**Kick-off: motorized pan-tilt unit for a camera rental firm**

A firm that rents remote cameras to studios, laboratories and events wants a small motorized pan-tilt unit that points a camera under computer control. Units are rigged by strangers and come back knocked about. The firm's own staff must be able to replace a motor or a position sensor with hand tools. We plan 400 a year.

What it must do:

- Carry 2.72 kg, with the centre of mass up to 30 mm above the mounting face. One 1/4-20 camera screw holds the camera and must not get lost.
- Survive a 100 N push across the mounting face, square to the tilt axis, payload included.
- Pan ±159°; tilt 31° up and 80° down; hard stops beyond.
- Reach 300°/s unloaded and 40°/s with the full payload. Each axis gives 2 N m running and 3 N m peak.
- Move in steps of 0.06° or finer.
- Find its own reference after switching on. Both axes can be set by hand with the power off.

What it must fit:

- A separate controller, developed in another project, supplies at most 30 V DC and 13 W for the whole system. Its cable ends in one DE-15 plug: shell 17.8 x 9.3 mm, 4-40 screws 25 mm apart.
- Supports have two 1/4-20 bolts, 19.05 mm apart. The unit stands on them, hangs from them, or bolts to a wall.
- At home it fits within 85 mm wide, 150 mm high and 120 mm deep, camera screw included, cables and their fittings excluded. It weighs at most 1.6 kg.
- Use is indoors and outdoors in dry weather. Dust must stay out where parts turn against each other. No rain rating is needed.

Factory cost should stay under US$700 without the controller. Processes and suppliers are open.

## Design

**What the payload and a careless hand ask**

I aim for a camera face 39 mm from the tilt axis. The payload's centre then lies 69 mm out, and level it needs 2.72 x 9.81 x 0.069 = 1.84 N m, inside the 2 N m rating if the drive reaches it. The 100 N push gives 100 x 0.039 = 3.9 N m about tilt. That is more than the drive's peak, so the motor's holding torque or the stops must take it.

**Fast, or holding without power**

Steppers with counted steps need no encoders, which saves cost. A half step is 0.9°, so 0.06° needs at least 15:1. I take 17.5:1: steps of 0.051°, and 875 rpm at 300°/s.

One belt stage from a 15-tooth pulley would need a 262-tooth wheel, 167 mm across at 2 mm pitch. That is about twice the permitted width. A worm stage fits. A single-start worm on 70 teeth would hold the camera without power, but at 70:1 the motor would have to turn at 3,500 rpm. I choose four starts on 70 teeth, with a 14° lead angle. The price is that the worm can be driven backwards.

A NEMA 17 stepper holds 0.35 N m and is expected to run at 0.23 N m. With half lost in the mesh and seals, the output is 0.23 x 17.5 x 0.5 = 2.0 N m running and 3.1 N m peak. In holding, 0.35 x 17.5 = 6.1 N m stands against the 3.9 N m push.

Two motors at full current take 2 x 4.8 = 9.6 W. Moving 2 N m at 40°/s takes 1.4 W at the output, so 2.8 W at the motor. That totals 12.4 W of the 13 W, with one axis moving.

**Two motors that pass each other**

A tilt motor on the end of the tilt axis would make 43 + 47 = 90 mm, already too wide. Instead both motors point rearward, each beside its wheel. The pan motor's top is 46.2 mm above the base and the tilt motor's underside 47.3 mm, so they pass 1.1 mm apart. This sets the tilt axis at 90.5 mm. The rear shaft ends carry knobs for setting by hand.

**A pan shaft loaded from both ends**

The push acts 86 mm above the centre of the upper pan bearing: 8.6 N m on a 6.34 mm shaft, or 345 MPa. Hardened 420 stainless, which yields above 1,000 MPa, carries that. Annealed it yields at about 345 MPa, so the order must call for hardening. The bearings are 37.5 mm apart and see about 330 N above and 230 N below.

The unit also hangs, so the shaft is held both ways. A flanged bearing carries the head from above. A plain one below stops on a shoulder through a shim, with a retaining ring under it. The shim is chosen for at most 0.025 mm of end play. The shaft is pressed 12 mm deep into the tilt block and locked by two opposed M4 screws on flats.

**A worm without an outer bearing**

The worm overhangs on the motor's shaft, which saves a bearing and a bore in each block. At 3 N m its thrust is 3 / 0.01804 = 166 N, and 216 N when it holds the push, so the motors are ordered with a shouldered, shimmed shaft.

The motor's pilot sits in a slot 22.05 mm wide. Teeth and thread overlap by 1.0 mm; the motor drops in 1.2 mm away, slides into tight mesh and is clamped 0.05 mm back. Its screws are reached from outside, so the firm can change a motor without splitting the head, once its leads are unplugged behind the cover. The worm is case-hardened 16MnCr5 and the wheel phosphor bronze. A cone-point screw in a shaft dimple places each wheel and carries its torque.

**The tilt bracket and its preload**

Two arms and a plate carry the camera. A single arm would be lighter, but would load the tilt bearings to one side. One arm is fixed by a 2.5 mm coiled pin. If it carries all 3.9 N m of the push, each shear plane sees 615 N on 3.8 mm² of pin, or 162 MPa. The other arm is slit: it slides while a wave spring presses with 67 N, then it is clamped. On each side 22 N of that closes the O-ring and 45 N preloads the bearing. The camera bolt is kept by an E-clip in a recess of the plate.

**Stops, home and wires**

Two 3 mm dowels at 17 mm radius meet at 170° of pan. Two pegs stop the pinned arm at about 49° up and 89° down.

On each wheel a vane with a 165° rim passes through an optical switch. The signal tells which way the vane's edge lies, so the controller can find it from any position.

Travel is limited, so a free cable loop does what a slip ring would, at less cost. Each axis needs seven wires, 14 of the socket's 15 contacts. The loop is 260 mm long; I estimate that the ends of pan take 205 mm. Sheet guards keep the inner wires off the gears. O-rings with 15% squeeze close the gaps between the blocks and under both arms.

**Making 400 a year**

Die-cast housings would need dies for 400 a year and still have to be bored, so I mill both from 6061-T6. Each has one deep pocket with 10 mm corners, for a stout cutter. The covers are laser-cut 5052 sheet, the tilt cover rolled to an arch. The connector box is milled from ABS, because a mould would not pay. Motor, worm, wheel, vane, sensor and guard are the same on both axes.

**Assembly and service**

The tilt block is built on its own: pan shaft, bearings, guard, wheel, tilt shaft, arms, then motor. Its shaft then passes down through the pan bearing and wheel; shim, lower bearing and ring follow from below, then the pan motor. The socket arrives soldered and tested with its wires. Each sensor goes in just before its cover. It comes out with the axis turned to the open side of the vane, the cover off, two plugs pulled and one screw undone.

**Check against the brief**

- Payload and torque: to be tested. 1.84 N m is needed; 2.0 and 3.1 N m are calculated with an assumed mesh efficiency.
- 100 N push: to be tested. The pan bearings' static rating must be confirmed for 330 N, and that of the motors' 625 bearings for 216 N of thrust. The rear tilt peg has only 1.06 mm of wall behind it, with an estimated 85 MPa of shear at 3 N m, so 110 MPa under the push; 6061-T6 yields in shear at about 160 MPa. Moving it inward would thicken the wall but shorten its lever.
- Travel and stops: met by the head itself; the cable loop is to be tested at both ends of pan. At 80° down, a camera reaching more than about 44 mm below the tilt axis can hit the pan motor when panned rearward. So the controller homes tilt before pan and, over the motor, keeps tilt within an angle worked out for each camera. With such a camera the full tilt is missed there; can you accept that loss of travel?
- Speeds and 13 W: to be tested; the loaded case leaves 0.6 W for the drivers, the sensors and the relays asked for below, but drivers of about 0.5 Ω a phase alone lose 4 x 0.85² x 0.5 = 1.4 W. So the controller runs the resting motor at 80% current, which frees 4.8 x (1 - 0.8²) = 1.7 W and still holds 6.1 x 0.8 = 4.9 N m against the push. That leaves 0.6 - 1.4 + 1.7 = 0.9 W for the sensors and the relays.
- Steps: met in one direction, 0.051°. The motor's 0.05 mm of back-off leaves 2 x 0.05 x tan 20.6° = 0.038 mm of play, or 0.12° at the wheel's 18 mm radius, so the controller must add steps at each reversal.
- Own reference and hand setting: met, but the relays will make the knobs stiff to turn fast. A knock that makes a motor lose steps goes unnoticed until the next homing, so the controller must check its count whenever a vane's edge passes the switch.
- Controller plug, supports and captive screw: met, with a 19.1 x 10.7 mm opening for the plug and the threads 19.05 mm apart in the base. A support on the front threads must leave the head room to turn. Hung over people, the unit would have nothing to catch it if a bolt or the pan shaft's ring failed. So an M5 screw in the pan housing's side and one in the slit arm each hold the eyelet of a 3 mm steel safety wire to the support; both wires come with the unit. The arm's wire also ties the camera, which could cover a screw in the plate. If unit and camera fall 200 mm and the wire stretches 5 mm, it pulls with up to 2 x 4.15 x 9.81 x 205 / 5 = 3.3 kN; an M5 screw of class 8.8 shears at about 6.8 kN. The fall, and the slack of the arm's wire at both ends of pan, are to be tested.
- Size: met, 80.3 x 134.3 x 107.4 mm of 85 x 150 x 120 mm.
- Mass: not shown. It is estimated, and specified, at 1.43 kg. The two safety wires are not in that figure; at an estimated 0.05 kg each they bring it to 1.53 kg. The relays, their board and the deeper box must fit in the 0.07 kg left, and a whole unit be weighed.
- Dust: to be tested. The lower pan bearing has no O-ring, and shields alone would leave a gap round its inner ring. So it is the rubber-sealed R188-2RS, of the same size, with some more drag.
- Motor and sensor replacement: met, but the old worm must move to the new motor and the mesh be set again.
- Cost: not costed. Milling without tooling, shared drives, sheet covers, no encoders and no slip ring serve it, but all pieces and the assembly time have to be priced against US$700 before release.

Two more weak spots remain. Without power an overhung camera may sink onto its stop, and nothing yet keeps it from dropping on a hand: that protection is missed. Relays in a deeper connector box must short both motors' windings when power fails and let it sink slowly. Their type and coil power, their board and its wiring in the box have to be worked out, and the sinking speed tested. The wheels are hobbed as plain helical gears and lapped with their worms; the estimated 360 MPa on the flanks at 2 N m, and the wear, are untested.

The relays and the safety wires are not yet in the model that follows. It can't be released without them.

design.py (build123d, millimetres) builds the pieces and their assembly, and ends with product, the parts list, where each made piece names the folder of its shop programs. Its other words: bodies: what moves as one, the first standing still; joins: how the copies of a body hold; joints: a tree, each at 0 in the pose drawn; flexible: thin and springy; couples: gears, screws, belts and cables; cables: drawn only; order: each copy with the way it comes from, and how far; show: about six seconds of the product at work; stands: false if it is held, hung or bolted down; mounted: what a wall, door or bench holds; hosted: borne by the machine named in part_of; part_of: the larger machine; yearly: how many are made in a year; spec: the ratings, loads, sizes and flows of such a product; drives: what moves each axis; tools: tool points with their payload. Part 1 of 2:

FILE: design.py
import math

from build123d import *


# ---------------------------------------------------------------- axes
PAN_POSE, TILT_POSE = -6.5, -5  # degrees from home
PAN_RANGE, TILT_UP, TILT_DOWN = 159, 31, 80
FRONT, REAR = 20.5, 22  # both blocks, from the plane of the two axes
DEPTH = FRONT + REAR
TILT_Y = 90.5  # base to tilt axis
REACH = 39  # tilt axis to payload face
GAP = 1  # between faces that turn on each other
LEAD_IN = 0.3
DRILL_POINT = 118
PIN_PRESS, REAM_SPARE = 0.02, 0.7  # dowel holes: reamed under size, drilled past the pin

# ---------------------------------------------------------------- threads: major diameter, pitch, tap drill
M2, M2_5, M3, M4, M5, M12 = (2, 0.4, 1.6), (2.5, 0.45, 2.05), (3, 0.5, 2.5), (4, 0.7, 3.3), (5, 0.8, 4.2), (12, 1.5, 10.5)
UNC_4_40, UNC_1_4 = (2.845, 0.635, 2.25), (6.35, 1.27, 5.1)
CLEAR = {M2: 2.4, M2_5: 2.9, M3: 3.4, M4: 4.2, UNC_4_40: 3.1, UNC_1_4: 6.7, M12: 12.3}

# ---------------------------------------------------------------- worm stage, the same on both axes
MODULE, PRESSURE, LEAD_ANGLE = 0.5, 20, 14  # in the normal section
TEETH, STARTS, BACKLASH = 70, 4, 0.04
RATIO = TEETH / STARTS
AXIAL_MODULE = MODULE / math.cos(math.radians(LEAD_ANGLE))
AXIAL_PRESSURE = math.degrees(math.atan(math.tan(math.radians(PRESSURE)) * AXIAL_MODULE / MODULE))
WHEEL_PITCH_D, WORM_PITCH_D = TEETH * AXIAL_MODULE, STARTS * MODULE / math.sin(math.radians(LEAD_ANGLE))
CENTRES = (WHEEL_PITCH_D + WORM_PITCH_D) / 2
WORM_LEAD = STARTS * math.pi * AXIAL_MODULE
DEDENDUM = 1.25 * MODULE
WHEEL_D, WORM_D = WHEEL_PITCH_D + 2 * MODULE, WORM_PITCH_D + 2 * MODULE
WORM_THREAD, WORM_NECK, WORM_NECK_D, WORM_HUB, WORM_HUB_D = 10, 7, 6.9, 6, 12
WORM_END = WORM_THREAD / 2 + WORM_NECK + WORM_HUB
WORM_SCREW_Z = WORM_END - WORM_HUB / 2
WHEEL_FACE, HUB_D, HUB_LONG = 5, 18, 8
HUB_SCREW_Z = -(WHEEL_FACE + HUB_LONG) / 2
POCKET_WIDE, POCKET_LONG, POCKET_R = 30, 38, 10  # along the wheel's axis, along the worm, corners
POCKET_FLOOR = 30.5  # behind the wheel's axis
SLEEVE_BORE, SLEEVE_SUNK, SLEEVE_PRESS, SLEEVE_PLAY = 6.5, 4, 0.02, 0.3  # between wheel and bearing

# ---------------------------------------------------------------- shafts, R188 bearings and seals
BORE, SHAFT_D = 6.35, 6.34
FLAT_R, FLAT_LONG = 2.6, 6  # under the tilt block's set screws
DIMPLE_R, CONE_TIP_D = 1.5, 1  # shaft's axis to the apex of the 90 degree seat of a wheel's set screw; that screw's tip
KNOB_SET_SCREW, WORM_SET_SCREW, WHEEL_SET_SCREW, PAN_SET_SCREW = 3, 4, 8, 8  # lengths
BEARING_D, BEARING_WIDE, FLANGE_D, FLANGE_THICK, INNER_RING_D = 12.7, 4.76, 13.9, 1.14, 8.3
BALL_RING_R, BALL_D = 4.75, 1.6
SEAT_D, FLANGE_SEAT_D, SEAT_LEAD_IN, SPACER_BORE = 12.69, 14.2, 0.3, 6.37  # a light press on the flanged bearings
RECESS_D, RECESS_DEEP = 14.3, 3.4
LOWER_SEAT_D, SHOULDER_D = 12.71, 10  # the lower pan bearing slides in, and its outer ring stops on a shim on this shoulder
SHIM_BORE, SHIM_D, SHIM_THICK = 10.8, 12.5, 0.5  # chosen at assembly to leave the pan shaft 0.025 of end play at most
SPRING_BORE, SPRING_D, SPRING_FREE, SPRING_FITTED, SPRING_NEWTONS = 9.4, 12.4, 4.6, 1.9, 67  # preload of the tilt bearings
RING_THICK, RING_GROOVE_D, RING_GROOVE_WIDE = 0.64, 5.84, 0.74  # retaining ring 5100-25
SEAL_BORE, SEAL_CORD, SEAL_GROOVE_WIDE, SEAL_GROOVE_DEEP = 17, 2, 2.7, 1.4  # O-ring 17 x 2, 50 Shore A, closed by 22 N
SEAL_R = (SEAL_BORE + SEAL_CORD) / 2
SEAL_FACE_D, SEAL_GAP = 22, 0.3  # the spacer's flange, on which the O-ring runs
PAN_SHAFT_Y, CENTRE_HOLE_D = 1, 2
PRELOAD_GAP, PRELOAD_TAP, PRELOAD_WASHER = 0.4, 6, (3.2, 15, 1)  # the washer seats on the shaft's end, clear of the arm
SPRING_SEAT_D, SPRING_SEAT_DEEP = 12.8, SPRING_FITTED - PRELOAD_GAP  # in the clamp arm

# ---------------------------------------------------------------- NEMA 17 motors and their knobs
MOTOR_SIDE, MOTOR_LONG, MOTOR_HOLES = 42, 47, 31
PILOT_D, PILOT_LONG, MOTOR_SHAFT_D, MOTOR_SHAFT_OUT, MOTOR_TAIL, MOTOR_FLAT_R = 22, 2, 5, 24, 13, 2
CAP_CORNER, STACK_CORNER, STACK_FROM, STACK_TO, CAP_LIP = 4, 7.3, 8.8, 35, 1.4
MOTOR_SCREW_SINK = 2.7
TIE_SCREW_LONG, MOUNT_SCREW_LONG, MOTOR_HOLE_D = 40, 50, 3.6  # oversize holes, for setting the mesh
MOTOR_BEARINGS_Z, MOTOR_BEARING_D, MOTOR_BEARING_WIDE = (-0.5, 40), 16, 5  # size 625
MOTOR_SHOULDER_D, MOTOR_SHIM = 7, 0.5  # these take the worm's thrust both ways, with 0.01 of end play at most
LEADS_R, LEADS_ANGLE, LEADS_Z, LEADS_HOLE_D = 14.75, 45, 5.6, 3  # the leads leave through the front cap, beside the pilot
LEADS_NOTCH_R, LEADS_NOTCH_WIDE, LEADS_NOTCH_DEEP = 15.5, 7, 9  # passes the motor's plug
PILOT_SEAT_D, PILOT_SEAT_DEEP, MOTOR_TAP = 22.05, 6, 6.5  # a slot that guides the pilot
MESH_SLIDE, MESH_TAKE_UP = 1.2, 0.3  # the motor's travel in it, away from the wheel and toward it
KNOB_LIFT, KNOB_HIGH, KNOB_SCREW_Z, KNOB_SCREW_ANGLES, KNOB_CAP_D, KNOB_CAP_THICK = 0.3, 17.6, 8.5, (-120, 150), 10.4, 0.4
PAN_POINTER, TILT_POINTER = -47, 72

# ---------------------------------------------------------------- pan block
CLOSED, OPEN, PAN_HIGH, PAN_WORM_Y = 43.3, 23.4, 45.7, 25.2
BASE_WALL = 13.6
PAN_CEILING = PAN_WORM_Y + POCKET_WIDE / 2
COVER_THICK, COVER_INSET, COVER_TAP = 1.5, 2.7, 5.5
MOUNT_X, MOUNT_PITCH = -12.5, 19.05  # 1/4-20 UNC tripod threads in the base
FRONT_MOUNT_Y, MOUNT_TAP = 8, 9  # the same pair in the front; all four are blind
STOP_R, STOP_D, STOP_LONG, STOP_OUT, STOP_TRACK_WIDE, STOP_TRACK_DEEP = 17, 3, 8, 3, 4, 2.5  # pan stop
STOP_CLEAR = 0.5
PAN_GLAND = (15.3, 9)  # y, z
NUT_ROOM_D, NUT_ROOM_DEEP = 20, 8.5
PAN_GLAND_TURN = 42
GLAND_FLATS, GLAND_THREAD, GLAND_OUT, LOOP_D = 15, 8, 20, 5.6

# ---------------------------------------------------------------- connector box with its DE-15 socket
BOX_AT, BOX_WIDE, BOX_LONG, BOX_HIGH, BOX_CORNER, BOX_EDGE = (12.6, 25), 17.5, 40.5, 24.5, 2.5, 2
BOX_WALL, BOX_ROOF, BOX_INSIDE_R = 2, 1.5, 4.5
WIRE_SLOT, WIRE_SLOT_PITCH, WIRE_SLOT_DEEP = (11, 6.2, 3), 13.2, 8  # one on each side of the wheel
POST_PITCH, POST_FLATS, POST_HIGH, POST_TAP = 25, 4.75, 4.8, 8
SHELL, SHELL_HIGH, SHELL_BEND = (16.3, 7.9, 2.5), 6.2, 0.4  # long, wide, corner
SHELL_CLEAR = 1.4  # the opening, 19.1 x 10.7, passes the 17.8 x 9.3 shell of a DE-15 plug
SOCKET_FLANGE, CUP_END, CONTACT_PITCH, ROW_PITCH = 0.8, 7.5, 2.29, 1.98
STANDOFF_LONG = BOX_HIGH - BOX_ROOF - SOCKET_FLANGE  # 7/8 in

# ---------------------------------------------------------------- tilt block, from the tilt axis
TILT_WIDE = 43
CROWN, CROWN_R = 19.5, 42  # height and radius of the arch
TILT_FOOT = TILT_Y - PAN_HIGH - GAP
SOCKET_D, SOCKET_DEEP, SOCKET_LEAD_IN = 6.32, 12, 0.7  # the pan shaft is pressed to the floor of this bore
GRIP_Y, GRIP_ACCESS = -37.5, 8.5
SLEEVE_ENDS = [face - BEARING_WIDE - SLEEVE_PLAY for face in (PAN_HIGH - PAN_WORM_Y, TILT_WIDE / 2)]  # pan, tilt: from the wheel's centre
PAN_SHAFT_LONG = PAN_HIGH + GAP + SOCKET_DEEP - PAN_SHAFT_Y
CROWN_SCREW_X, CROWN_SCREW_Z = 18.5, (17.7, -16.5)
TILT_GLAND = (-23.5, 12.8)  # y, z
PEGS, PEG_D, PEG_LONG, PEG_OUT = [(-1.3, 19.7), (-13.8, -16.5)], 2.5, 10, 4  # y, z

# ---------------------------------------------------------------- bracket
ARM_WIDE, ARM_THICK, ARM_TAIL, PLATE_THICK = 25.4, 9.5, 11.5, 6.35
ARM_LONG = REACH - PLATE_THICK
ARM_X = TILT_WIDE / 2 + GAP
PLATE_LONG = 2 * (ARM_X + ARM_THICK)
TILT_SHAFT_LONG = PLATE_LONG + PRELOAD_GAP
PIN_D, PIN_LONG, PIN_BORE, PIN_SPRING = 2.5, 24, 1.2, 0.04  # a coiled spring pin in drilled holes of its nominal size
BOLT_LONG = 11.1  # stops short of the floor of an ISO 1222 tripod socket
CLIP_GROOVE_D, CLIP_GROOVE_WIDE, CLIP_D, CLIP_THICK, CLIP_MOUTH = 4, 0.75, 9, 0.7, 3.4  # DIN 6799 4 keeps the bolt in the plate
CLIP_ROOM, CLIP_ROOM_DEEP, BOLT_DROP = (25, 10), 1.5, 0.2
CLIP_Z = PLATE_THICK - CLIP_ROOM_DEEP + BOLT_DROP  # from the bolt's head
PLATE_SCREW_PITCH, PLATE_TAP, HEAD_SEAT_D, HEAD_SEAT_DEEP = 16, 8, 6, 3.2
SLIT, CLAMP_Y, CLAMP_SEAT_DEEP = 1, -7, 4.5
SAFETY_PAN_Y, SAFETY_TAP, SAFETY_ARM_Y = 10, 9, 18  # M5 screws for the eyelets of the safety wires, in the pan housing's side and the clamp arm

# ---------------------------------------------------------------- home sensor, from the wheel's centre
# The vane shuts the switch from 15 degrees past home to the stop, and leaves it open to the other stop: the signal tells which way its edge lies.
VANE_R, VANE_THICK, VANE_HIGH, VANE_FROM, VANE_ARC = 14.2, 0.8, 4.6, 180, 165  # its rim reaches past the aperture
SWITCH_R = VANE_R - 0.2  # the curved rim clears both sides of the straight slot alike
VANE_BORE, VANE_SCREW_X, VANE_SCREW_PITCH = 8.4, 6.2, 7
BOARD_FROM, BOARD_EDGE_R, BOARD_WIDE, BOARD_THICK, BOARD_LIFT = 4, CROWN_R - 0.8, 28, 1.2, 2
BOARD_SCREWS, BOARD_HOLE_D, SLEEVE_ROOM_R = [(14.3, 8), (14.3, -8)], 3, 4.8
BOARD_Z = POCKET_WIDE / 2 - BOARD_LIFT
CARRIER_FROM, CARRIER_WIDE, CARRIER_LONG, CARRIER_HIGH = 12, 5, 22.8, 4.2
CARRIER_EAR, CARRIER_BOSS, CARRIER_PLAY, CARRIER_TAP = 2, 10, 0.1, 3.6
CARRIER_ROOM_WIDE, CARRIER_ROOM_R = 8, 2.5
CARRIER_SCREW_Z = (POCKET_WIDE + CARRIER_HIGH) / 2
HEADER_X, HEADER_Y, HEADER_HIGH, PLUG_OUT = 7.3, 8, 2.9, 4.5  # JST SH, 1 mm pitch
WIRE_D, WIRE_BEND = 0.8, 2.5  # 28 AWG
GUARD_Z, GUARD_THICK, GUARD_BEND, GUARD_WIDE = 7.7, 0.8, 0.8, 36.2  # the wires lie behind this wall
GUARD_FOOT_WIDE, GUARD_FOOT_HIGH, GUARD_RELIEF = 20, 8, 2.2
GUARD_SCREW_Z, GUARD_SCREW_PITCH, GUARD_TAP = 3.3, 12, 4  # near the middle of the floor, where a slim chuck clears the walls

# ---------------------------------------------------------------- hole patterns
TIE_SCREWS, MOUNT_SCREWS = [[(i * MOTOR_HOLES / 2, i * j * MOTOR_HOLES / 2) for i in (-1, 1)] for j in (1, -1)]  # one diagonal each
MOTOR_SCREWS = TIE_SCREWS + MOUNT_SCREWS
LEADS_AT = Vector(LEADS_R, 0, 0).rotate(Axis.Z, LEADS_ANGLE)
WIRE_SLOTS = [(BOX_AT[0], BOX_AT[1] + i * WIRE_SLOT_PITCH / 2) for i in (-1, 1)]
GUARD_SCREWS = [(-POCKET_FLOOR, i * GUARD_SCREW_PITCH / 2, GUARD_SCREW_Z) for i in (-1, 1)]
COVER_SCREWS = [(y, z) for y in (COVER_INSET, PAN_HIGH - COVER_INSET) for z in (COVER_INSET - FRONT, REAR - COVER_INSET)]
CROWN_SCREWS = [Pos(i * CROWN_SCREW_X, CROWN - CROWN_R, 0) * Rot(math.degrees(math.asin(z / CROWN_R)) - 90, 0, 0) * Pos(0, 0, CROWN_R)
                for z in CROWN_SCREW_Z for i in (-1, 1)]
CROWN_ANGLES = [math.degrees(math.asin(z / CROWN_R)) for z in (-FRONT, REAR)]
COVER_ANGLES = [math.degrees(math.asin(z / (CROWN_R + COVER_THICK))) for z in (-FRONT, REAR)]
BASE_MOUNTS = [(MOUNT_X, 0, i * MOUNT_PITCH / 2) for i in (-1, 1)]
FRONT_MOUNTS = [(MOUNT_X + i * MOUNT_PITCH / 2, FRONT_MOUNT_Y, -FRONT) for i in (-1, 1)]
POSTS = [(0, i * POST_PITCH / 2) for i in (-1, 1)]
PLATE_SCREWS = [(i * (ARM_X + ARM_THICK / 2), j * PLATE_SCREW_PITCH / 2) for i in (-1, 1) for j in (-1, 1)]
VANE_SCREWS = [(VANE_SCREW_X, i * VANE_SCREW_PITCH / 2) for i in (-1, 1)]
CONTACTS = [(row * ROW_PITCH, (k - 2 + (0.25 if row else -0.25)) * CONTACT_PITCH) for row in (-1, 0, 1) for k in range(5)]

X, Y, Z = Vector(1, 0, 0), Vector(0, 1, 0), Vector(0, 0, 1)
# A worm stage has its origin in the wheel, z toward the sensor, the cover at +x and the worm at -x.
PAN_STAGE, TILT_STAGE = Plane(origin=Y * PAN_WORM_Y, x_dir=X, z_dir=Y), Plane.YZ
UP, DOWN = (Align.CENTER, Align.CENTER, Align.MIN), (Align.CENTER, Align.CENTER, Align.MAX)


# ================================================================ shared features
def profile(*points):
    """Half a section, as (radius, z), to revolve about z."""
    with BuildSketch(Plane.XZ) as half:
        with BuildLine():
            Polyline(*points, close=True)
        make_face()
    return half.sketch


def ring(bore, outside, start, end):
    return profile((bore / 2, start), (outside / 2, start), (outside / 2, end), (bore / 2, end))


def holes(mouths, outward, d, depth, lead=0, point=False):
    """Holes into a face that looks outward, with a lead-in chamfer and a drill's point if asked."""
    tip = d / 2 / math.tan(math.radians(DRILL_POINT / 2)) if point else 0
    mouth = [(d / 2 + lead + LEAD_IN, LEAD_IN), (d / 2, -lead)] if lead else [(d / 2, LEAD_IN)]
    with BuildPart() as tool:
        revolve(profile((0, LEAD_IN), *mouth, (d / 2, -depth), (0, -depth - tip)), Axis.Z)
    with Locations(*[Plane(origin=at, z_dir=outward) for at in mouths]):
        add(tool.part, mode=Mode.SUBTRACT)


def tap_drill_depth(thread, depth):
    return depth + 1.6 * thread[1]


def tapped(mouths, outward, thread, depth):
    """Blind tapped holes."""
    holes(mouths, outward, thread[2], tap_drill_depth(thread, depth), point=True)
    holes(mouths, outward, thread[0], depth)


def flanged_seat(at, outward, wall):
    """Seat of a flanged FR188 bearing, with the O-ring's groove round it."""
    holes([at], outward, FLANGE_SEAT_D, FLANGE_THICK)
    holes([Vector(at) - outward * FLANGE_THICK], outward, SEAT_D, wall, lead=SEAT_LEAD_IN)
    with BuildSketch(Plane(origin=at, z_dir=outward)) as groove:
        Circle(SEAL_R + SEAL_GROOVE_WIDE / 2)
        Circle(SEAL_R - SEAL_GROOVE_WIDE / 2, mode=Mode.SUBTRACT)
    extrude(groove.sketch, -SEAL_GROOVE_DEEP, mode=Mode.SUBTRACT)


def pilot_slot(at, away):
    """Keeps the worm on the wheel's mid-plane, while the motor slides to pass the teeth and to set the mesh."""
    with BuildSketch(Plane(origin=at + away * (MESH_SLIDE - MESH_TAKE_UP) / 2, x_dir=away, z_dir=Z)) as slot:
        SlotCenterToCenter(MESH_SLIDE + MESH_TAKE_UP, PILOT_SEAT_D)
    return slot.sketch


def leads_notch(at):
    with BuildSketch(Plane(origin=at, x_dir=LEADS_AT, z_dir=Z)) as notch:
        with Locations((LEADS_NOTCH_R / 2, 0)):
            SlotCenterToCenter(LEADS_NOTCH_R, LEADS_NOTCH_WIDE)
    return notch.sketch


def motor_seat(at, away):
    """NEMA 17 face."""
    extrude(pilot_slot(at, away), -PILOT_SEAT_DEEP, mode=Mode.SUBTRACT)
    extrude(leads_notch(at), -LEADS_NOTCH_DEEP, mode=Mode.SUBTRACT)
    tapped([at + Vector(x, y, 0) for x, y in MOUNT_SCREWS], Z, M3, MOTOR_TAP)


def guard_threads(stage):
    tapped([stage.from_local_coords(at) for at in GUARD_SCREWS], stage.x_dir, M2, GUARD_TAP)


def carrier_room(stage):
    """Outline of the board carrier's recess, on the ledge that it is screwed to."""
    with BuildSketch(Plane.YZ.offset(CARRIER_FROM)) as room:
        with Locations((0, POCKET_WIDE / 2 + CARRIER_HIGH + CARRIER_PLAY)):
            RectangleRounded(CARRIER_LONG + 2 * CARRIER_PLAY, CARRIER_ROOM_WIDE, CARRIER_ROOM_R, align=(Align.CENTER, Align.MAX))
    return stage * room.sketch


def carrier_seat(stage):
    extrude(carrier_room(stage), OPEN, dir=stage.x_dir, mode=Mode.SUBTRACT)
    tapped([stage.from_local_coords((CARRIER_FROM, 0, CARRIER_SCREW_Z))], stage.x_dir, M2, CARRIER_TAP)


def pan_pocket():
    """Mouth of the pan housing's gear pocket."""
    with BuildSketch(Plane.YZ.offset(OPEN)) as mouth:
        with Locations(((BASE_WALL + PAN_CEILING) / 2, 0)):
            RectangleRounded(PAN_CEILING - BASE_WALL, POCKET_LONG, POCKET_R)
    return mouth.sketch


def d_shape(grow=0.0, z=0.0):
    """Outline of a size E D-sub shell, its long side toward +x."""
    long, wide, corner = SHELL[0] + 2 * grow, SHELL[1] + 2 * grow, SHELL[2] + grow
    with BuildSketch(Plane.XY.offset(z)) as outline:
        Trapezoid(long + 2 * corner * (1 / math.tan(math.radians(40)) - 1), wide, 80, rotation=90)
        fillet(outline.vertices(), corner)
    return outline.sketch


def motor_outline(corner, z, rounding=0.0):
    with BuildSketch(Plane.XY.offset(z)) as outline:
        Rectangle(MOTOR_SIDE, MOTOR_SIDE)
        chamfer(outline.vertices(), corner)
        if rounding:
            fillet(outline.vertices(), rounding)
    return outline.sketch


def arm_blank():
    """What both arms share; z runs outward from the inner face."""
    with Locations((0, -ARM_TAIL, 0)):
        Box(ARM_WIDE, ARM_TAIL + ARM_LONG, ARM_THICK, align=(Align.CENTER, Align.MIN, Align.MIN))
    holes([(0, 0, 0)], -Z, BORE, ARM_THICK, lead=LEAD_IN)
    tapped([(i * PLATE_SCREW_PITCH / 2, ARM_LONG, ARM_THICK / 2) for i in (-1, 1)], Y, M3, PLATE_TAP)


def shaft_dimple(z):
    """The cone point of the wheel's set screw draws the wheel to its place here, and carries its torque."""
    with Locations(Plane(origin=(DIMPLE_R, 0, z), z_dir=X)):
        Cone(0, SHAFT_D / 2, SHAFT_D / 2, align=UP, mode=Mode.SUBTRACT)


def wheel_sleeve(end):
    """Pressed into the wheel. Pushed against the bearing beside the sensor, it brings the set screw over its dimple."""
    with BuildPart() as sleeve:
        revolve(ring(SLEEVE_BORE, INNER_RING_D, WHEEL_FACE / 2 - SLEEVE_SUNK, end), Axis.Z)
        chamfer(sleeve.edges().group_by(Axis.Z)[0].sort_by(SortBy.LENGTH)[-1], LEAD_IN)
    return sleeve.part


def shaft_flat(z, angle):
    with Locations(Rot(0, 0, angle) * Pos(FLAT_R, 0, z)):
        Box(SHAFT_D, SHAFT_D, FLAT_LONG, align=(Align.MIN, Align.CENTER, Align.CENTER), mode=Mode.SUBTRACT)


# ================================================================ made pieces
def make_pan_housing():
    """Origin: the pan axis in the base face."""
    with BuildPart() as housing:
        with Locations((-CLOSED, 0, -FRONT)):
            Box(CLOSED + OPEN, PAN_HIGH, DEPTH, align=Align.MIN)
        # gear pocket, seat of the board carrier and room for the gland's nut
        extrude(pan_pocket(), -(OPEN + POCKET_FLOOR), mode=Mode.SUBTRACT)
        guard_threads(PAN_STAGE)
        carrier_seat(PAN_STAGE)
        holes([(OPEN, *PAN_GLAND)], X, NUT_ROOM_D, NUT_ROOM_DEEP)
        tapped([(OPEN, y, z) for y, z in COVER_SCREWS], X, M2_5, COVER_TAP)
        # base: recess, seat of the R188 bearing and its shim, 1/4-20 UNC mounting threads
        holes([(0, 0, 0)], -Y, SHOULDER_D, PAN_WORM_Y)
        holes([(0, 0, 0)], -Y, RECESS_D, RECESS_DEEP, lead=LEAD_IN)
        holes([(0, RECESS_DEEP, 0)], -Y, LOWER_SEAT_D, BEARING_WIDE + SHIM_THICK, lead=SEAT_LEAD_IN)
        tapped(BASE_MOUNTS, -Y, UNC_1_4, MOUNT_TAP)
        tapped(FRONT_MOUNTS, -Z, UNC_1_4, MOUNT_TAP)
        tapped([(-CLOSED, SAFETY_PAN_Y, 0)], -X, M5, SAFETY_TAP)  # safety wire
        # top: bearing, seal and stop dowel
        flanged_seat((0, PAN_HIGH, 0), Y, PAN_HIGH - PAN_CEILING)
        holes([(0, PAN_HIGH, STOP_R)], Y, STOP_D - PIN_PRESS, STOP_LONG - STOP_OUT + REAM_SPARE, lead=LEAD_IN, point=True)
        # rear: motor, wire slots and the connector's standoffs
        motor_seat(Vector(-CENTRES, PAN_WORM_Y, REAR), -X)
        with BuildSketch(Plane.XY.offset(REAR)):
            with Locations(*WIRE_SLOTS):
                RectangleRounded(*WIRE_SLOT)
        extrude(amount=-WIRE_SLOT_DEEP, mode=Mode.SUBTRACT)
        holes([(BOX_AT[0], BOX_AT[1] + y, REAR) for _, y in POSTS], Z, UNC_4_40[0], POST_TAP)
    return housing.part


def make_pan_cover():
    """x along the pan axis, y toward the motor."""
    with BuildPart() as cover:
        with BuildSketch():
            with Locations((0, -FRONT)):
                Rectangle(PAN_HIGH, DEPTH, align=Align.MIN)
            with Locations(*COVER_SCREWS):
                Circle(CLEAR[M2_5] / 2, mode=Mode.SUBTRACT)
            with Locations(PAN_GLAND):
                Circle(CLEAR[M12] / 2, mode=Mode.SUBTRACT)
        extrude(amount=COVER_THICK)
    return cover.part


def make_tilt_housing():
    """Origin: where the two axes cross."""
    side, wall = TILT_WIDE / 2, (TILT_WIDE - POCKET_WIDE) / 2
    with BuildPart() as housing:
        with BuildSketch(Plane.YZ):
            with BuildLine():
                crown = CenterArc((CROWN - CROWN_R, 0), CROWN_R, CROWN_ANGLES[0], CROWN_ANGLES[1] - CROWN_ANGLES[0])
                Polyline(crown @ 1, (-TILT_FOOT, REAR), (-TILT_FOOT, -FRONT), crown @ 0)
            make_face()
        extrude(amount=side, both=True)
        # gear pocket and seat of the board carrier
        with BuildSketch(Plane.XZ.offset(POCKET_FLOOR)):
            RectangleRounded(POCKET_WIDE, POCKET_LONG, POCKET_R)
        extrude(amount=-(POCKET_FLOOR + CROWN + 1), mode=Mode.SUBTRACT)
        guard_threads(TILT_STAGE)
        carrier_seat(TILT_STAGE)
        for seat in CROWN_SCREWS:
            tapped([seat.position], seat.z_axis.direction, M2_5, COVER_TAP)
        # sides: bearings, seals and the two set screws that grip the pan shaft
        for out in (X, -X):
            flanged_seat(out * side, out, wall)
            holes([out * side + Y * GRIP_Y], out, M4[0], side)
            holes([out * side + Y * GRIP_Y], out, CLEAR[M4], GRIP_ACCESS, point=True)
        holes([(side, *TILT_GLAND)], X, M12[0], side)
        holes([(side, y, z) for y, z in PEGS], X, PEG_D - PIN_PRESS, PEG_LONG - PEG_OUT + REAM_SPARE, lead=LEAD_IN, point=True)
        # foot: blind bore for the pan shaft, track and dowel of the pan stop
        holes([(0, -TILT_FOOT, 0)], -Y, SOCKET_D, SOCKET_DEEP, lead=LEAD_IN)
        with BuildSketch(Plane.XZ.offset(TILT_FOOT)):
            Circle(STOP_R + STOP_TRACK_WIDE / 2)
            Circle(STOP_R - STOP_TRACK_WIDE / 2, mode=Mode.SUBTRACT)
        extrude(amount=-STOP_TRACK_DEEP, mode=Mode.SUBTRACT)
        holes([(0, -TILT_FOOT, -STOP_R)], -Y, STOP_D - PIN_PRESS, STOP_LONG - GAP + STOP_CLEAR + REAM_SPARE, point=True)
        motor_seat(Vector(0, -CENTRES, REAR), -Y)
    return housing.part


def make_tilt_cover():
    """Origin: on the tilt axis."""
    with BuildPart() as cover:
        with BuildSketch(Plane.YZ):
            with BuildLine():
                start, sweep_angle = COVER_ANGLES[0], COVER_ANGLES[1] - COVER_ANGLES[0]
                inner = CenterArc((CROWN - CROWN_R, 0), CROWN_R, start, sweep_angle)
                outer = CenterArc((CROWN - CROWN_R, 0), CROWN_R + COVER_THICK, start, sweep_angle)
                Line(inner @ 0, outer @ 0)
                Line(inner @ 1, outer @ 1)
            make_face()
        extrude(amount=TILT_WIDE / 2, both=True)
        with Locations(*CROWN_SCREWS):
            Cylinder(CLEAR[M2_5] / 2, 4 * COVER_THICK, mode=Mode.SUBTRACT)
    return cover.part


def make_pinned_arm():
    with BuildPart() as arm:
        arm_blank()
        holes([(-ARM_WIDE / 2, 0, ARM_THICK / 2)], -X, PIN_D, ARM_WIDE)
    return arm.part


def make_clamp_arm():
    """Slit to the bore and drawn shut by a cross screw."""
    with BuildPart() as arm:
        arm_blank()
        holes([(0, 0, ARM_THICK)], Z, SPRING_SEAT_D, SPRING_SEAT_DEEP)
        holes([(0, SAFETY_ARM_Y, ARM_THICK)], Z, M5[0], ARM_THICK)  # safety wire
        mouth = [(ARM_WIDE / 2, CLAMP_Y, ARM_THICK / 2)]
        holes(mouth, X, M3[0], ARM_WIDE)
        holes(mouth, X, CLEAR[M3], ARM_WIDE / 2, point=True)
        holes(mouth, X, HEAD_SEAT_D, CLAMP_SEAT_DEEP)
        Box(SLIT, ARM_TAIL, ARM_THICK, align=(Align.CENTER, Align.MAX, Align.MIN), mode=Mode.SUBTRACT)
    return arm.part


def make_payload_plate():
    with BuildPart() as plate:
        Box(PLATE_LONG, ARM_WIDE, PLATE_THICK, align=DOWN)
        Hole(CLEAR[UNC_1_4] / 2)  # 1/4-20 UNC camera bolt
        with BuildSketch():
            SlotOverall(*CLIP_ROOM)
        extrude(amount=-CLIP_ROOM_DEEP, mode=Mode.SUBTRACT)
        with Locations(*PLATE_SCREWS):
            CounterBoreHole(CLEAR[M3] / 2, HEAD_SEAT_D / 2, HEAD_SEAT_DEEP)
    return plate.part


def make_pan_shaft():
    groove = RECESS_DEEP - RING_THICK - PAN_SHAFT_Y
    with BuildPart() as shaft:
        Cylinder(SHAFT_D / 2, PAN_SHAFT_LONG, align=UP)
        chamfer(shaft.edges().sort_by(Axis.Z)[0], LEAD_IN)
        chamfer(shaft.edges().sort_by(Axis.Z)[-1], SOCKET_LEAD_IN)
        revolve(ring(RING_GROOVE_D, BEARING_D, groove, groove + RING_GROOVE_WIDE), Axis.Z, mode=Mode.SUBTRACT)
        Cone(CENTRE_HOLE_D / 2, 0, CENTRE_HOLE_D / 2 / math.tan(math.radians(30)), align=UP, mode=Mode.SUBTRACT)
        shaft_dimple(PAN_WORM_Y + HUB_SCREW_Z - PAN_SHAFT_Y)
        for angle in (0, 180):
            shaft_flat(TILT_Y + GRIP_Y - PAN_SHAFT_Y, angle)
    return shaft.part


def make_tilt_shaft():
    """Origin: the wheel's centre; the pinned end is at +z."""
    with BuildPart() as shaft:
        with Locations((0, 0, PLATE_LONG / 2)):
            Cylinder(SHAFT_D / 2, TILT_SHAFT_LONG, align=DOWN)
        chamfer(shaft.edges().filter_by(GeomType.CIRCLE), LEAD_IN)
        shaft_dimple(HUB_SCREW_Z)
        holes([(0, SHAFT_D / 2, ARM_X + ARM_THICK / 2)], Y, PIN_D, 2 * SHAFT_D, lead=LEAD_IN)
        tapped([(0, 0, PLATE_LONG / 2 - TILT_SHAFT_LONG)], -Z, M3, PRELOAD_TAP)
    return shaft.part


def make_bearing_spacer():
    """Its hub bears on the inner ring alone; its flange gives the O-ring an unbroken face and covers the clamp arm's slit."""
    with BuildPart() as spacer:
        revolve(ring(SPACER_BORE, INNER_RING_D, 0, GAP), Axis.Z)
        revolve(ring(SPACER_BORE, SEAL_FACE_D, SEAL_GAP, GAP), Axis.Z)
    return spacer.part


def make_pan_sleeve():
    return wheel_sleeve(SLEEVE_ENDS[0])


def make_tilt_sleeve():
    return wheel_sleeve(SLEEVE_ENDS[1])


def worm_groove_width(above_pitch):
    return math.pi * AXIAL_MODULE / 2 + 2 * above_pitch * math.tan(math.radians(AXIAL_PRESSURE))


def make_worm():
    """Four starts, right hand; origin: the middle of the thread."""
    r, tip, neck, hub, bore = WORM_PITCH_D / 2, WORM_D / 2, WORM_NECK_D / 2, WORM_HUB_D / 2, MOTOR_SHAFT_D / 2
    end = WORM_THREAD / 2
    with BuildPart() as groove:
        with BuildLine() as turn:
            Helix(WORM_LEAD, WORM_LEAD, r)
        corners = [(-DEDENDUM, -1), (DEDENDUM, -1), (DEDENDUM, 1), (-DEDENDUM, 1)]
        sweep(profile(*[(r + h, side * worm_groove_width(h) / 2) for h, side in corners]), turn.line, is_frenet=True)
    with BuildPart() as worm:
        revolve(profile((bore, -end), (tip - LEAD_IN, -end), (tip, LEAD_IN - end), (tip, end), (neck, end), (neck, end + WORM_NECK),
                        (hub, end + WORM_NECK), (hub, WORM_END - LEAD_IN), (hub - LEAD_IN, WORM_END),
                        (bore + LEAD_IN, WORM_END), (bore, WORM_END - LEAD_IN)), Axis.Z)
        for start in range(STARTS):
            for z in (-WORM_LEAD, 0):
                with Locations(Pos(0, 0, z) * Rot(0, 0, start * 360 / STARTS)):
                    add(groove.part, mode=Mode.SUBTRACT)
        holes([(0, WORM_D, WORM_SCREW_Z)], Y, M3[0], WORM_D)
    return worm.part


def tooth_gap(z):
    """One involute gap of the wheel at height z, turned along the helix."""
    pitch_r = WHEEL_PITCH_D / 2
    base_r = pitch_r * math.cos(math.radians(AXIAL_PRESSURE))
    middle = math.pi / TEETH + z * math.tan(math.radians(LEAD_ANGLE)) / pitch_r

    def involute(r):
        return math.sqrt((r / base_r) ** 2 - 1) - math.acos(base_r / r)

    def flank(r, side):
        angle = middle + side * ((math.pi * AXIAL_MODULE / 2 + BACKLASH) / WHEEL_PITCH_D + involute(r) - involute(pitch_r))
        return r * math.cos(angle), r * math.sin(angle)

    radii = (pitch_r - DEDENDUM, pitch_r, pitch_r + DEDENDUM)
    with BuildSketch(Plane.XY.offset(z)) as gap:
        with BuildLine():
            for side in (-1, 1):
                ThreePointArc(*[flank(r, side) for r in radii])
            for r in radii[::2]:
                Line(flank(r, -1), flank(r, 1))
        make_face()
    return gap.sketch


def make_worm_wheel():
    """Origin: the middle of the teeth; the hub is at -z."""
    face = WHEEL_FACE / 2
    with BuildPart() as gap:
        loft([tooth_gap(z) for z in (-face - 0.5, 0, face + 0.5)])
    with BuildPart() as wheel:
        revolve(profile((0, face), (WHEEL_D / 2, face), (WHEEL_D / 2, -face), (HUB_D / 2, -face),
                        (HUB_D / 2, -face - HUB_LONG), (0, -face - HUB_LONG)), Axis.Z)
        holes([(0, 0, face)], Z, INNER_RING_D - SLEEVE_PRESS, SLEEVE_SUNK, lead=LEAD_IN)
        holes([(0, 0, -face - HUB_LONG)], -Z, BORE, WHEEL_FACE + HUB_LONG, lead=LEAD_IN)
        holes([(HUB_D, 0, HUB_SCREW_Z)], X, M4[0], HUB_D)
        tapped([(x, y, face) for x, y in VANE_SCREWS], Z, M2, WHEEL_FACE)
        # Helical teeth, as hobbed. Lapping with its own worm then sinks a throat 0.15 deep, which the motor's slot takes up:
        # the flanks bear on lines 2.5 long, with 360 MPa on two teeth at 2 N m. That throat is not drawn
        with PolarLocations(0, TEETH):
            add(gap.part, mode=Mode.SUBTRACT)
    return wheel.part


def make_vane():
    """Origin: the wheel's axis, on its face."""
    outside, inside = 2 * VANE_R + VANE_THICK, 2 * VANE_R - VANE_THICK
    with BuildPart() as vane:
        revolve(ring(VANE_BORE, outside, 0, VANE_THICK), Axis.Z)
        revolve(Rot(0, 0, VANE_FROM) * ring(inside, outside, VANE_THICK, VANE_HIGH), Axis.Z, VANE_ARC)
        with Locations(*VANE_SCREWS):
            Hole(CLEAR[M2] / 2)
    return vane.part


def guard_wall(start):
    """Outline of the wire guard from the heel of its foot, with a slot for the sleeve and the optical switch."""
    with BuildSketch() as wall:
        with Locations((GUARD_RELIEF - POCKET_FLOOR, 0)):
            Rectangle(POCKET_FLOOR + CROWN, GUARD_WIDE, align=(Align.MIN, Align.CENTER))
        with Locations((CROWN - CROWN_R, 0)):
            Circle(BOARD_EDGE_R, mode=Mode.INTERSECT)
        SlotCenterPoint((CROWN, 0), (0, 0), 2 * SLEEVE_ROOM_R, mode=Mode.SUBTRACT)
        fillet(wall.vertices().filter_by_position(Axis.X, SLEEVE_ROOM_R, CROWN), GUARD_RELIEF)
        with Locations((GUARD_RELIEF - POCKET_FLOOR, 0)):
            Rectangle(GUARD_RELIEF - POCKET_FLOOR - start, GUARD_FOOT_WIDE, align=(Align.MAX, Align.CENTER))
    return wall.sketch


def make_wire_guard():
    """Parts the wires from worm, wheel and vane; its foot turns under the worm and is screwed to the pocket's floor."""
    heel = -POCKET_FLOOR
    with BuildPart() as guard:
        extrude(guard_wall(heel), GUARD_THICK)
        with Locations((heel, 0, GUARD_THICK)):
            Box(GUARD_THICK, GUARD_FOOT_WIDE, GUARD_FOOT_HIGH, align=(Align.MIN, Align.CENTER, Align.MAX))
        fillet(guard.edges().sort_by_distance((heel + GUARD_THICK, 0, 0))[0], GUARD_BEND)
        fillet(guard.edges().sort_by_distance((heel, 0, GUARD_THICK))[0], GUARD_BEND + GUARD_THICK)
        holes([(x, y, z - GUARD_Z) for x, y, z in GUARD_SCREWS], -X, CLEAR[M2], GUARD_THICK)
    return guard.part


def make_connector_box():
    with BuildPart() as box:
        with BuildSketch():
            RectangleRounded(BOX_WIDE, BOX_LONG, BOX_CORNER)
        extrude(amount=BOX_HIGH)
        fillet(box.edges().group_by(Axis.Z)[-1], BOX_EDGE)
        with BuildSketch():
            RectangleRounded(BOX_WIDE - 2 * BOX_WALL, BOX_LONG - 2 * BOX_WALL, BOX_INSIDE_R)
        extrude(amount=BOX_HIGH - BOX_ROOF, mode=Mode.SUBTRACT)
        extrude(d_shape(SHELL_CLEAR), BOX_HIGH, mode=Mode.SUBTRACT)  # DE-15 cut-out, rear mounted
        with Locations(*POSTS):
            Hole(CLEAR[UNC_4_40] / 2)
    return box.part


def make_sensor_board():
    """Origin: the wheel's axis."""
    with BuildPart() as board:
        with BuildSketch():
            with Locations((BOARD_FROM, 0)):
                Rectangle(CROWN, BOARD_WIDE, align=(Align.MIN, Align.CENTER))
            with Locations((CROWN - CROWN_R, 0)):
                Circle(BOARD_EDGE_R, mode=Mode.INTERSECT)
            Circle(SLEEVE_ROOM_R, mode=Mode.SUBTRACT)
            with Locations(*BOARD_SCREWS):
                Circle(BOARD_HOLE_D / 2, mode=Mode.SUBTRACT)
        extrude(amount=BOARD_THICK)
    return board.part


def make_board_carrier():
    """Holds the sensor board, and comes out past the cover after one screw. Origin: the wheel's axis, in the pocket's wall."""
    with BuildPart() as carrier:
        with BuildSketch(Plane.YZ.offset(CARRIER_FROM)):
            Rectangle(CARRIER_LONG, CARRIER_EAR, align=(Align.CENTER, Align.MIN))
            Rectangle(CARRIER_BOSS, CARRIER_HIGH, align=(Align.CENTER, Align.MIN))
        extrude(amount=CARRIER_WIDE)
        holes([(x, y, CARRIER_EAR) for x, y in BOARD_SCREWS], Z, CLEAR[M2], CARRIER_EAR)
        holes([(CARRIER_FROM, 0, CARRIER_HIGH / 2)], -X, CLEAR[M2], CARRIER_WIDE)
    return carrier.part


# ================================================================ bought: stepper motor, front face at z = 0, body at +z
def make_motor_front_cap():
    with BuildPart() as cap:
        extrude(motor_outline(CAP_CORNER, 0, 2), STACK_FROM + CAP_LIP)
        chamfer(cap.edges().group_by(Axis.Z)[0], 0.4)
        extrude(motor_outline(STACK_CORNER, STACK_FROM), CAP_LIP, mode=Mode.SUBTRACT)
        Cylinder(PILOT_D / 2, PILOT_LONG, align=DOWN)
        r, seat, rim = MOTOR_BEARING_D / 2, MOTOR_BEARINGS_Z[0], MOTOR_BEARINGS_Z[0] + MOTOR_BEARING_WIDE
        revolve(profile((0, -PILOT_LONG), (4.5, -PILOT_LONG), (4.5, seat), (r, seat), (r, rim), (11, rim), (11, 2.5),
                        (18.3, 2.5), (18.3, STACK_FROM), (0, STACK_FROM)), Axis.Z, mode=Mode.SUBTRACT)
        holes([LEADS_AT], -Z, LEADS_HOLE_D, LEADS_Z, lead=LEAD_IN)
        with Locations(*TIE_SCREWS):
            Hole(M3[0] / 2)
        with Locations(*MOUNT_SCREWS):
            Hole(MOTOR_HOLE_D / 2)
    return cap.part


def make_motor_rear_cap():
    with BuildPart() as cap:
        extrude(motor_outline(CAP_CORNER, STACK_TO - CAP_LIP, 2), MOTOR_LONG - STACK_TO + CAP_LIP)
        fillet(cap.edges().group_by(Axis.Z)[-1], 0.6)
        extrude(motor_outline(STACK_CORNER, STACK_TO - CAP_LIP), CAP_LIP, mode=Mode.SUBTRACT)
        r, seat, floor = MOTOR_BEARING_D / 2, MOTOR_BEARINGS_Z[1], MOTOR_BEARINGS_Z[1] + MOTOR_BEARING_WIDE + MOTOR_SHIM
        revolve(profile((0, MOTOR_LONG), (4.5, MOTOR_LONG), (4.5, floor), (r, floor), (r, seat), (11, seat), (11, seat + 3),
                        (18.3, seat + 3), (18.3, STACK_TO), (0, STACK_TO)), Axis.Z, mode=Mode.SUBTRACT)
        with Locations(*[(x, y, MOTOR_LONG) for x, y in MOTOR_SCREWS]):
            CounterBoreHole(MOTOR_HOLE_D / 2, 3.25, MOTOR_SCREW_SINK)
    return cap.part


def make_motor_stator():
    with BuildPart() as stator:
        with BuildSketch(Plane.XY.offset(STACK_FROM)):
            add(motor_outline(STACK_CORNER, 0))
            Circle(18, mode=Mode.SUBTRACT)
            Circle(12.3)
            with PolarLocations(15, 8):  # eight poles
                Rectangle(7, 3.6)
            with PolarLocations(12, 8, start_angle=22.5):
                Rectangle(3, 1.6, mode=Mode.SUBTRACT)
            Circle(11.1, mode=Mode.SUBTRACT)
            with Locations(*MOTOR_SCREWS):
                Circle(MOTOR_HOLE_D / 2, mode=Mode.SUBTRACT)
        extrude(amount=STACK_TO - STACK_FROM)
    return stator.part


def make_motor_winding():
    """Eight coils and the ring that links them to the leads."""
    stack = STACK_TO - STACK_FROM
    with BuildPart() as coil:
        with BuildSketch(Plane.YZ.offset(12.5)):
            with Locations((0, STACK_FROM + stack / 2)):
                RectangleRounded(9, stack + 5.4, 2.7)
                Rectangle(3.6, stack, mode=Mode.SUBTRACT)
        extrude(amount=4.7)
    with BuildPart() as winding:
        revolve(ring(27, 32, LEADS_Z, LEADS_Z + 1), Axis.Z)
        with PolarLocations(0, 8):
            add(coil.part)
    return winding.part


def make_motor_rotor():
    """Two cups of 50 teeth, half a tooth apart, on a magnet."""
    cup = (STACK_TO - STACK_FROM) / 2 - 1
    with BuildPart() as rotor:
        revolve(ring(0, MOTOR_SHAFT_D, -MOTOR_SHAFT_OUT, MOTOR_LONG + MOTOR_TAIL), Axis.Z)
        chamfer(rotor.edges().filter_by(GeomType.CIRCLE), LEAD_IN)
        with Locations((0, MOTOR_FLAT_R, -4)):
            Box(MOTOR_SHAFT_D, 1, MOTOR_SHAFT_OUT, align=(Align.CENTER, Align.MIN, Align.MAX), mode=Mode.SUBTRACT)
        revolve(ring(0, MOTOR_SHOULDER_D, MOTOR_BEARINGS_Z[0] + MOTOR_BEARING_WIDE, MOTOR_BEARINGS_Z[1]), Axis.Z)
        revolve(ring(0, 20, STACK_FROM, STACK_TO), Axis.Z)
        for z, angle in ((STACK_FROM, 0), (STACK_TO - cup, 3.6)):
            with BuildSketch(Plane.XY.offset(z)):
                Circle(11)
                with PolarLocations(11, 50, start_angle=angle):
                    Circle(0.4, mode=Mode.SUBTRACT)
            extrude(amount=cup)
    return rotor.part


def make_knob():
    """Skirted instrument knob; its pointer is at +x."""
    with BuildPart() as knob:
        revolve(profile((0, 14), (MOTOR_SHAFT_D / 2, 14), (MOTOR_SHAFT_D / 2, 0), (11.5, 0), (11.5, 1.4), (5.6, 2.6), (5.6, 4.4), (6.2, 5),
                        (6, KNOB_HIGH - 0.5), (5.6, KNOB_HIGH), (0, KNOB_HIGH)), Axis.Z)
        with Locations((0, 0, 5)):
            with PolarLocations(6.05, 40):
                Cone(0.42, 0.3, 11, align=UP)
        holes([(0, 0, KNOB_HIGH)], Z, KNOB_CAP_D, KNOB_CAP_THICK)
        with BuildSketch(Plane.XY.offset(1.4)):
            Polygon((6.3, -1.3), (10.5, 0), (6.3, 1.3), align=None)
        extrude(amount=2, mode=Mode.SUBTRACT)
        for angle in KNOB_SCREW_ANGLES:
            out = X.rotate(Axis.Z, angle)
            holes([out * 8 + Z * KNOB_SCREW_Z], out, M3[0], 8)
    return knob.part


# ================================================================ bought: bearings, seals, glands, connectors
def make_washer(bore, outside, thick):
    with BuildPart() as washer:
        revolve(ring(bore, outside, 0, thick), Axis.Z)
    return washer.part


def make_outer_ring(flanged):
    """R188 with its balls and its shields or seals; the outer face is at z = 0."""
    with BuildPart() as bearing:
        revolve(ring(10.9, BEARING_D, -BEARING_WIDE, 0), Axis.Z)
        if flanged:
            revolve(ring(10.9, FLANGE_D, -FLANGE_THICK, 0), Axis.Z)
        for z in (-0.5, 0.25 - BEARING_WIDE):
            revolve(ring(INNER_RING_D + 0.2, 11, z, z + 0.25), Axis.Z)
        with Locations((0, 0, -BEARING_WIDE / 2)):
            with PolarLocations(BALL_RING_R, 11, start_angle=15):
                Sphere(BALL_D / 2, rotation=(0, 0, 180))
    return bearing.part


def make_inner_ring():
    with BuildPart() as bearing:
        revolve(ring(BORE, INNER_RING_D, -BEARING_WIDE, 0), Axis.Z)
        with Locations((0, 0, -BEARING_WIDE / 2)):
            Torus(BALL_RING_R, BALL_D / 2 + 0.03, mode=Mode.SUBTRACT)
    return bearing.part


def make_retaining_ring():
    with BuildPart() as clip:
        with BuildSketch():
            with Locations((0.15, 0)):
                Circle(3.7)
            with PolarLocations(4, 2, start_angle=162, angular_range=36, endpoint=True):
                Circle(1)
                Circle(0.5, mode=Mode.SUBTRACT)
            Circle(RING_GROOVE_D / 2, mode=Mode.SUBTRACT)
            Rectangle(6, 0.8, align=(Align.MAX, Align.CENTER), mode=Mode.SUBTRACT)
        extrude(amount=RING_THICK)
    return clip.part

def make_bolt_clip():
    """DIN 6799; its mouth is at -x."""
    with BuildPart() as clip:
        with BuildSketch():
            Circle(CLIP_D / 2)
            Circle(CLIP_GROOVE_D / 2, mode=Mode.SUBTRACT)
            Rectangle(CLIP_D, CLIP_MOUTH, align=(Align.MAX, Align.CENTER), mode=Mode.SUBTRACT)
        extrude(amount=CLIP_THICK)
    return clip.part


def make_o_ring():
    with BuildPart() as seal:
        Torus(SEAL_R, SEAL_CORD / 2)
    return seal.part


def hexagon(flats, z, corners=0.0):
    """A hexagon at height z, its corners turned down to a diameter if one is given."""
    with BuildSketch(Plane.XY.offset(z)) as outline:
        RegularPolygon(flats / 2, 6, major_radius=False)
        if corners:
            Circle(corners / 2, mode=Mode.INTERSECT)
    return outline.sketch


def gland_chamfer(z, toward):
    """Takes the corners off the end of a gland's hexagon."""
    revolve(profile((GLAND_FLATS / 2 + 0.1, z), (GLAND_FLATS, z), (GLAND_FLATS, z + toward * GLAND_FLATS / 2)), Axis.Z, mode=Mode.SUBTRACT)


def make_gland_body():
    """M12 x 1.5; the wall's face is at z = 0."""
    with BuildPart() as body:
        revolve(profile((3.6, -GLAND_THREAD), (6, -GLAND_THREAD), (6, 5), (5.3, 5.5), (6, 6.1), (6, 6.4), (5.3, 7), (6, 7.6), (6, 15),
                        (3.6, 15)), Axis.Z)
        extrude(hexagon(GLAND_FLATS, 0, 16.8), 5)
        gland_chamfer(5, -1)
    return body.part


def make_gland_nut():
    """The dome nut with the seal that grips the cable."""
    with BuildPart() as nut:
        revolve(ring(LOOP_D, GLAND_FLATS - 0.2, 15, GLAND_OUT), Axis.Z)
        fillet(nut.edges().group_by(Axis.Z)[-1].sort_by(SortBy.LENGTH)[-1], 3.4)
        extrude(hexagon(GLAND_FLATS, 8, 16.6), 8.5)
        gland_chamfer(8, 1)
        gland_chamfer(16.5, -1)
        revolve(profile((0, 8), (6, 8), (6, 15), (LOOP_D / 2, 15), (LOOP_D / 2, GLAND_OUT - 1), (3.6, GLAND_OUT - 1), (3.6, GLAND_OUT),
                        (0, GLAND_OUT)), Axis.Z, mode=Mode.SUBTRACT)
    return nut.part


def make_gland_lock_nut():
    with BuildPart() as nut:
        extrude(hexagon(GLAND_FLATS, 0, 16.8), 3)
        Hole(M12[0] / 2)
    return nut.part


def make_socket():
    """DE-15 socket with solder cups; the flange's front is at z = 0."""
    with BuildPart() as socket:
        with BuildSketch():
            RectangleRounded(12.5, 30.8, 1.2)
            with Locations(*POSTS):
                Circle(CLEAR[UNC_4_40] / 2, mode=Mode.SUBTRACT)
        extrude(amount=-SOCKET_FLANGE)
        extrude(d_shape(0, -4.5), SHELL_HIGH + 4.5)
        root = socket.faces().filter_by(Axis.Z).sort_by(Axis.Z)[-2].inner_wires().sort_by(SortBy.LENGTH)[-1]
        fillet([*root.edges(), *socket.edges().group_by(Axis.Z)[-1]], SHELL_BEND)
        extrude(d_shape(-0.5, -4.5), SHELL_HIGH + 4.5, mode=Mode.SUBTRACT)
    return socket.part


def make_socket_insert():
    with BuildPart() as insert:
        extrude(d_shape(-0.5, -4.5), SHELL_HIGH + 4.5)
        holes([(x, y, SHELL_HIGH) for x, y in CONTACTS], Z, 0.9, 5, lead=0.2)
        with Locations(*[(x, y, -CUP_END) for x, y in CONTACTS]):
            Cylinder(0.6, 3, align=UP)
    return insert.part


def make_hex_post(high, stud, socket):
    """4-40 UNC male and female: jack post and standoff."""
    with BuildPart() as post:
        extrude(hexagon(POST_FLATS, 0), high)
        revolve(profile((POST_FLATS / 2, high), (POST_FLATS, high), (POST_FLATS, high - 1.5)), Axis.Z, mode=Mode.SUBTRACT)
        Cylinder(UNC_4_40[0] / 2, stud, align=DOWN)
        holes([(0, 0, high)], Z, UNC_4_40[0], socket, lead=LEAD_IN)
    return post.part


def make_optical_switch():
    with BuildPart() as switch:
        Box(8, 6, 8, align=UP)
        with Locations((0, 0, 2)):
            Box(2, 6, 6, align=UP, mode=Mode.SUBTRACT)
        with Locations((0, 0, 6)):
            Box(2.6, 0.2, 2, mode=Mode.SUBTRACT)  # apertures
    return switch.part


def make_header(ways):
    """JST SH side entry header; its mouth is at -x."""
    with BuildPart() as header:
        with Locations((-0.45, 0, 0)):
            Box(4.25, ways + 2, HEADER_HIGH, align=UP)
        with Locations((-1.5, 0, HEADER_HIGH / 2)):
            Box(4, ways + 1, 1.9, mode=Mode.SUBTRACT)
    return header.part


def make_plug(ways):
    with BuildPart() as plug:
        with Locations((-PLUG_OUT, 0, HEADER_HIGH / 2)):
            Box(5, ways + 1.06, 1.9, align=(Align.MIN, Align.CENTER, Align.CENTER))  # friction lock
            Box(1.8, ways + 2, 2.7, align=(Align.MIN, Align.CENTER, Align.CENTER))
    return plug.part


def make_board_spacer():
    with BuildPart() as spacer:
        revolve(ring(M2[0], 4.35, -BOARD_LIFT, 0), Axis.Z)
        revolve(ring(M2[0], 2.8, 0, BOARD_THICK), Axis.Z)
    return spacer.part


# ================================================================ bought: screws and pins
def shank(d, length):
    revolve(profile((0, 0), (d / 2, 0), (d / 2, 0.12 * d - length), (0.38 * d, -length), (0, -length)), Axis.Z)


def make_cap_screw(d, length):
    """ISO 4762"""
    head, key = {2: (3.8, 1.5), 2.5: (4.5, 2), 3: (5.5, 2.5), 5: (8.5, 4)}[d]
    with BuildPart() as screw:
        Cylinder(head / 2, d, align=UP)
        chamfer(screw.edges().sort_by(Axis.Z)[-1], 0.1 * d)
        shank(d, length)
        extrude(hexagon(key, d), -0.55 * d, mode=Mode.SUBTRACT)
    return screw.part


def make_pan_head_screw(d, length):
    """ISO 7045"""
    head, high = {2: (4, 1.6), 3: (5.6, 2.4)}[d]
    with BuildPart() as screw:
        Cylinder(head / 2, high, align=UP)
        fillet(screw.edges().sort_by(Axis.Z)[-1], high / 2)
        shank(d, length)
        for plane in (Plane.XZ, Plane.YZ):
            with BuildSketch(plane):
                Polygon((-0.15 * d, 0.3 * high), (0.15 * d, 0.3 * high), (0.55 * d, high), (-0.55 * d, high), align=None)
            extrude(amount=0.12 * d, both=True, mode=Mode.SUBTRACT)
    return screw.part


def make_set_screw(d, length):
    """ISO 4026"""
    with BuildPart() as screw:
        shank(d, length)
        extrude(hexagon(d / 2, 0), -0.39 * length, mode=Mode.SUBTRACT)
    return screw.part


def make_cone_set_screw(d, length):
    """ISO 4027"""
    with BuildPart() as screw:
        Cylinder(d / 2, length, align=DOWN)
        chamfer(screw.edges().sort_by(Axis.Z)[0], (d - CONE_TIP_D) / 2)
        extrude(hexagon(d / 2, 0), -0.3 * length, mode=Mode.SUBTRACT)
    return screw.part


def make_cross_pin():
    with BuildPart() as pin:
        Cylinder((PIN_D + PIN_SPRING) / 2, PIN_LONG, align=UP)
        chamfer(pin.edges().filter_by(GeomType.CIRCLE), 0.1 * PIN_D)
        Hole(PIN_BORE / 2)
    return pin.part


def make_dowel(d, length):
    """ISO 8734"""
    with BuildPart() as pin:
        Cylinder(d / 2, length, align=UP)
        chamfer(pin.edges().filter_by(GeomType.CIRCLE), 0.1 * d)
    return pin.part


def make_payload_bolt():
    """Captive camera screw, 1/4-20 UNC x 7/16."""
    with BuildPart() as bolt:
        extrude(hexagon(11.1, 0, 12.4), 4)
        shank(UNC_1_4[0], BOLT_LONG)
        revolve(ring(CLIP_GROOVE_D, CLIP_D, -CLIP_Z - CLIP_GROOVE_WIDE, -CLIP_Z), Axis.Z, mode=Mode.SUBTRACT)
    return bolt.part


# ================================================================ places
def facing(origin, z_dir, x_dir=None):
    return Location(Plane(origin=origin, x_dir=x_dir, z_dir=z_dir))


def at(frame, *point):
    return tuple((frame * Pos(*point)).position)


def way(frame, vector=Z):
    return tuple((frame * Pos(vector)).position - frame.position)


FLIP = Rot(180, 0, 0)
BASE = Pos(0, 0, FRONT * math.cos(math.radians(PAN_POSE)) - TILT_WIDE / 2 * math.sin(math.radians(PAN_POSE)))
TURRET = BASE * Rot(0, PAN_POSE, 0) * Pos(0, TILT_Y, 0)
BRACKET = TURRET * Rot(TILT_POSE, 0, 0)

# Each pair is pan, then tilt.
STAGES = [BASE * PAN_STAGE.location, TURRET * TILT_STAGE.location]
WHEELS = [STAGES[0] * Rot(0, 0, PAN_POSE), STAGES[1] * Rot(0, 0, TILT_POSE)]
MOTORS = [BASE * Pos(-CENTRES, PAN_WORM_Y, REAR), TURRET * Pos(0, -CENTRES, REAR)]
ROTORS = [MOTORS[0] * Rot(0, 0, -RATIO * PAN_POSE), MOTORS[1] * Rot(0, 0, RATIO * TILT_POSE)]
WORMS = [rotor * Pos(0, 0, -REAR) for rotor in ROTORS]
KNOBS = [face * Pos(0, 0, MOTOR_LONG + KNOB_LIFT) * Rot(0, 0, angle) for face, angle in zip(MOTORS, (PAN_POINTER, TILT_POINTER))]
KNOB_SCREWS = [knob * Rot(0, 0, angle) * facing((MOTOR_SHAFT_D / 2 + KNOB_SET_SCREW, 0, KNOB_SCREW_Z), X)
               for knob in KNOBS for angle in KNOB_SCREW_ANGLES]
BOARDS = [stage * Pos(0, 0, BOARD_Z) * FLIP for stage in STAGES]
CARRIER_SCREWS = [stage * facing((CARRIER_FROM + CARRIER_WIDE, 0, CARRIER_SCREW_Z), X) for stage in STAGES]
HARNESS_HEADERS = [board * Pos(HEADER_X, -HEADER_Y, BOARD_THICK) * Rot(0, 0, 180) for board in BOARDS]
MOTOR_HEADERS = [board * Pos(HEADER_X, HEADER_Y, BOARD_THICK) * Rot(0, 0, 180) for board in BOARDS]

SEATS = [BASE * facing(Y * PAN_HIGH, Y), TURRET * facing(X * TILT_WIDE / 2, X), TURRET * facing(-X * TILT_WIDE / 2, -X)]
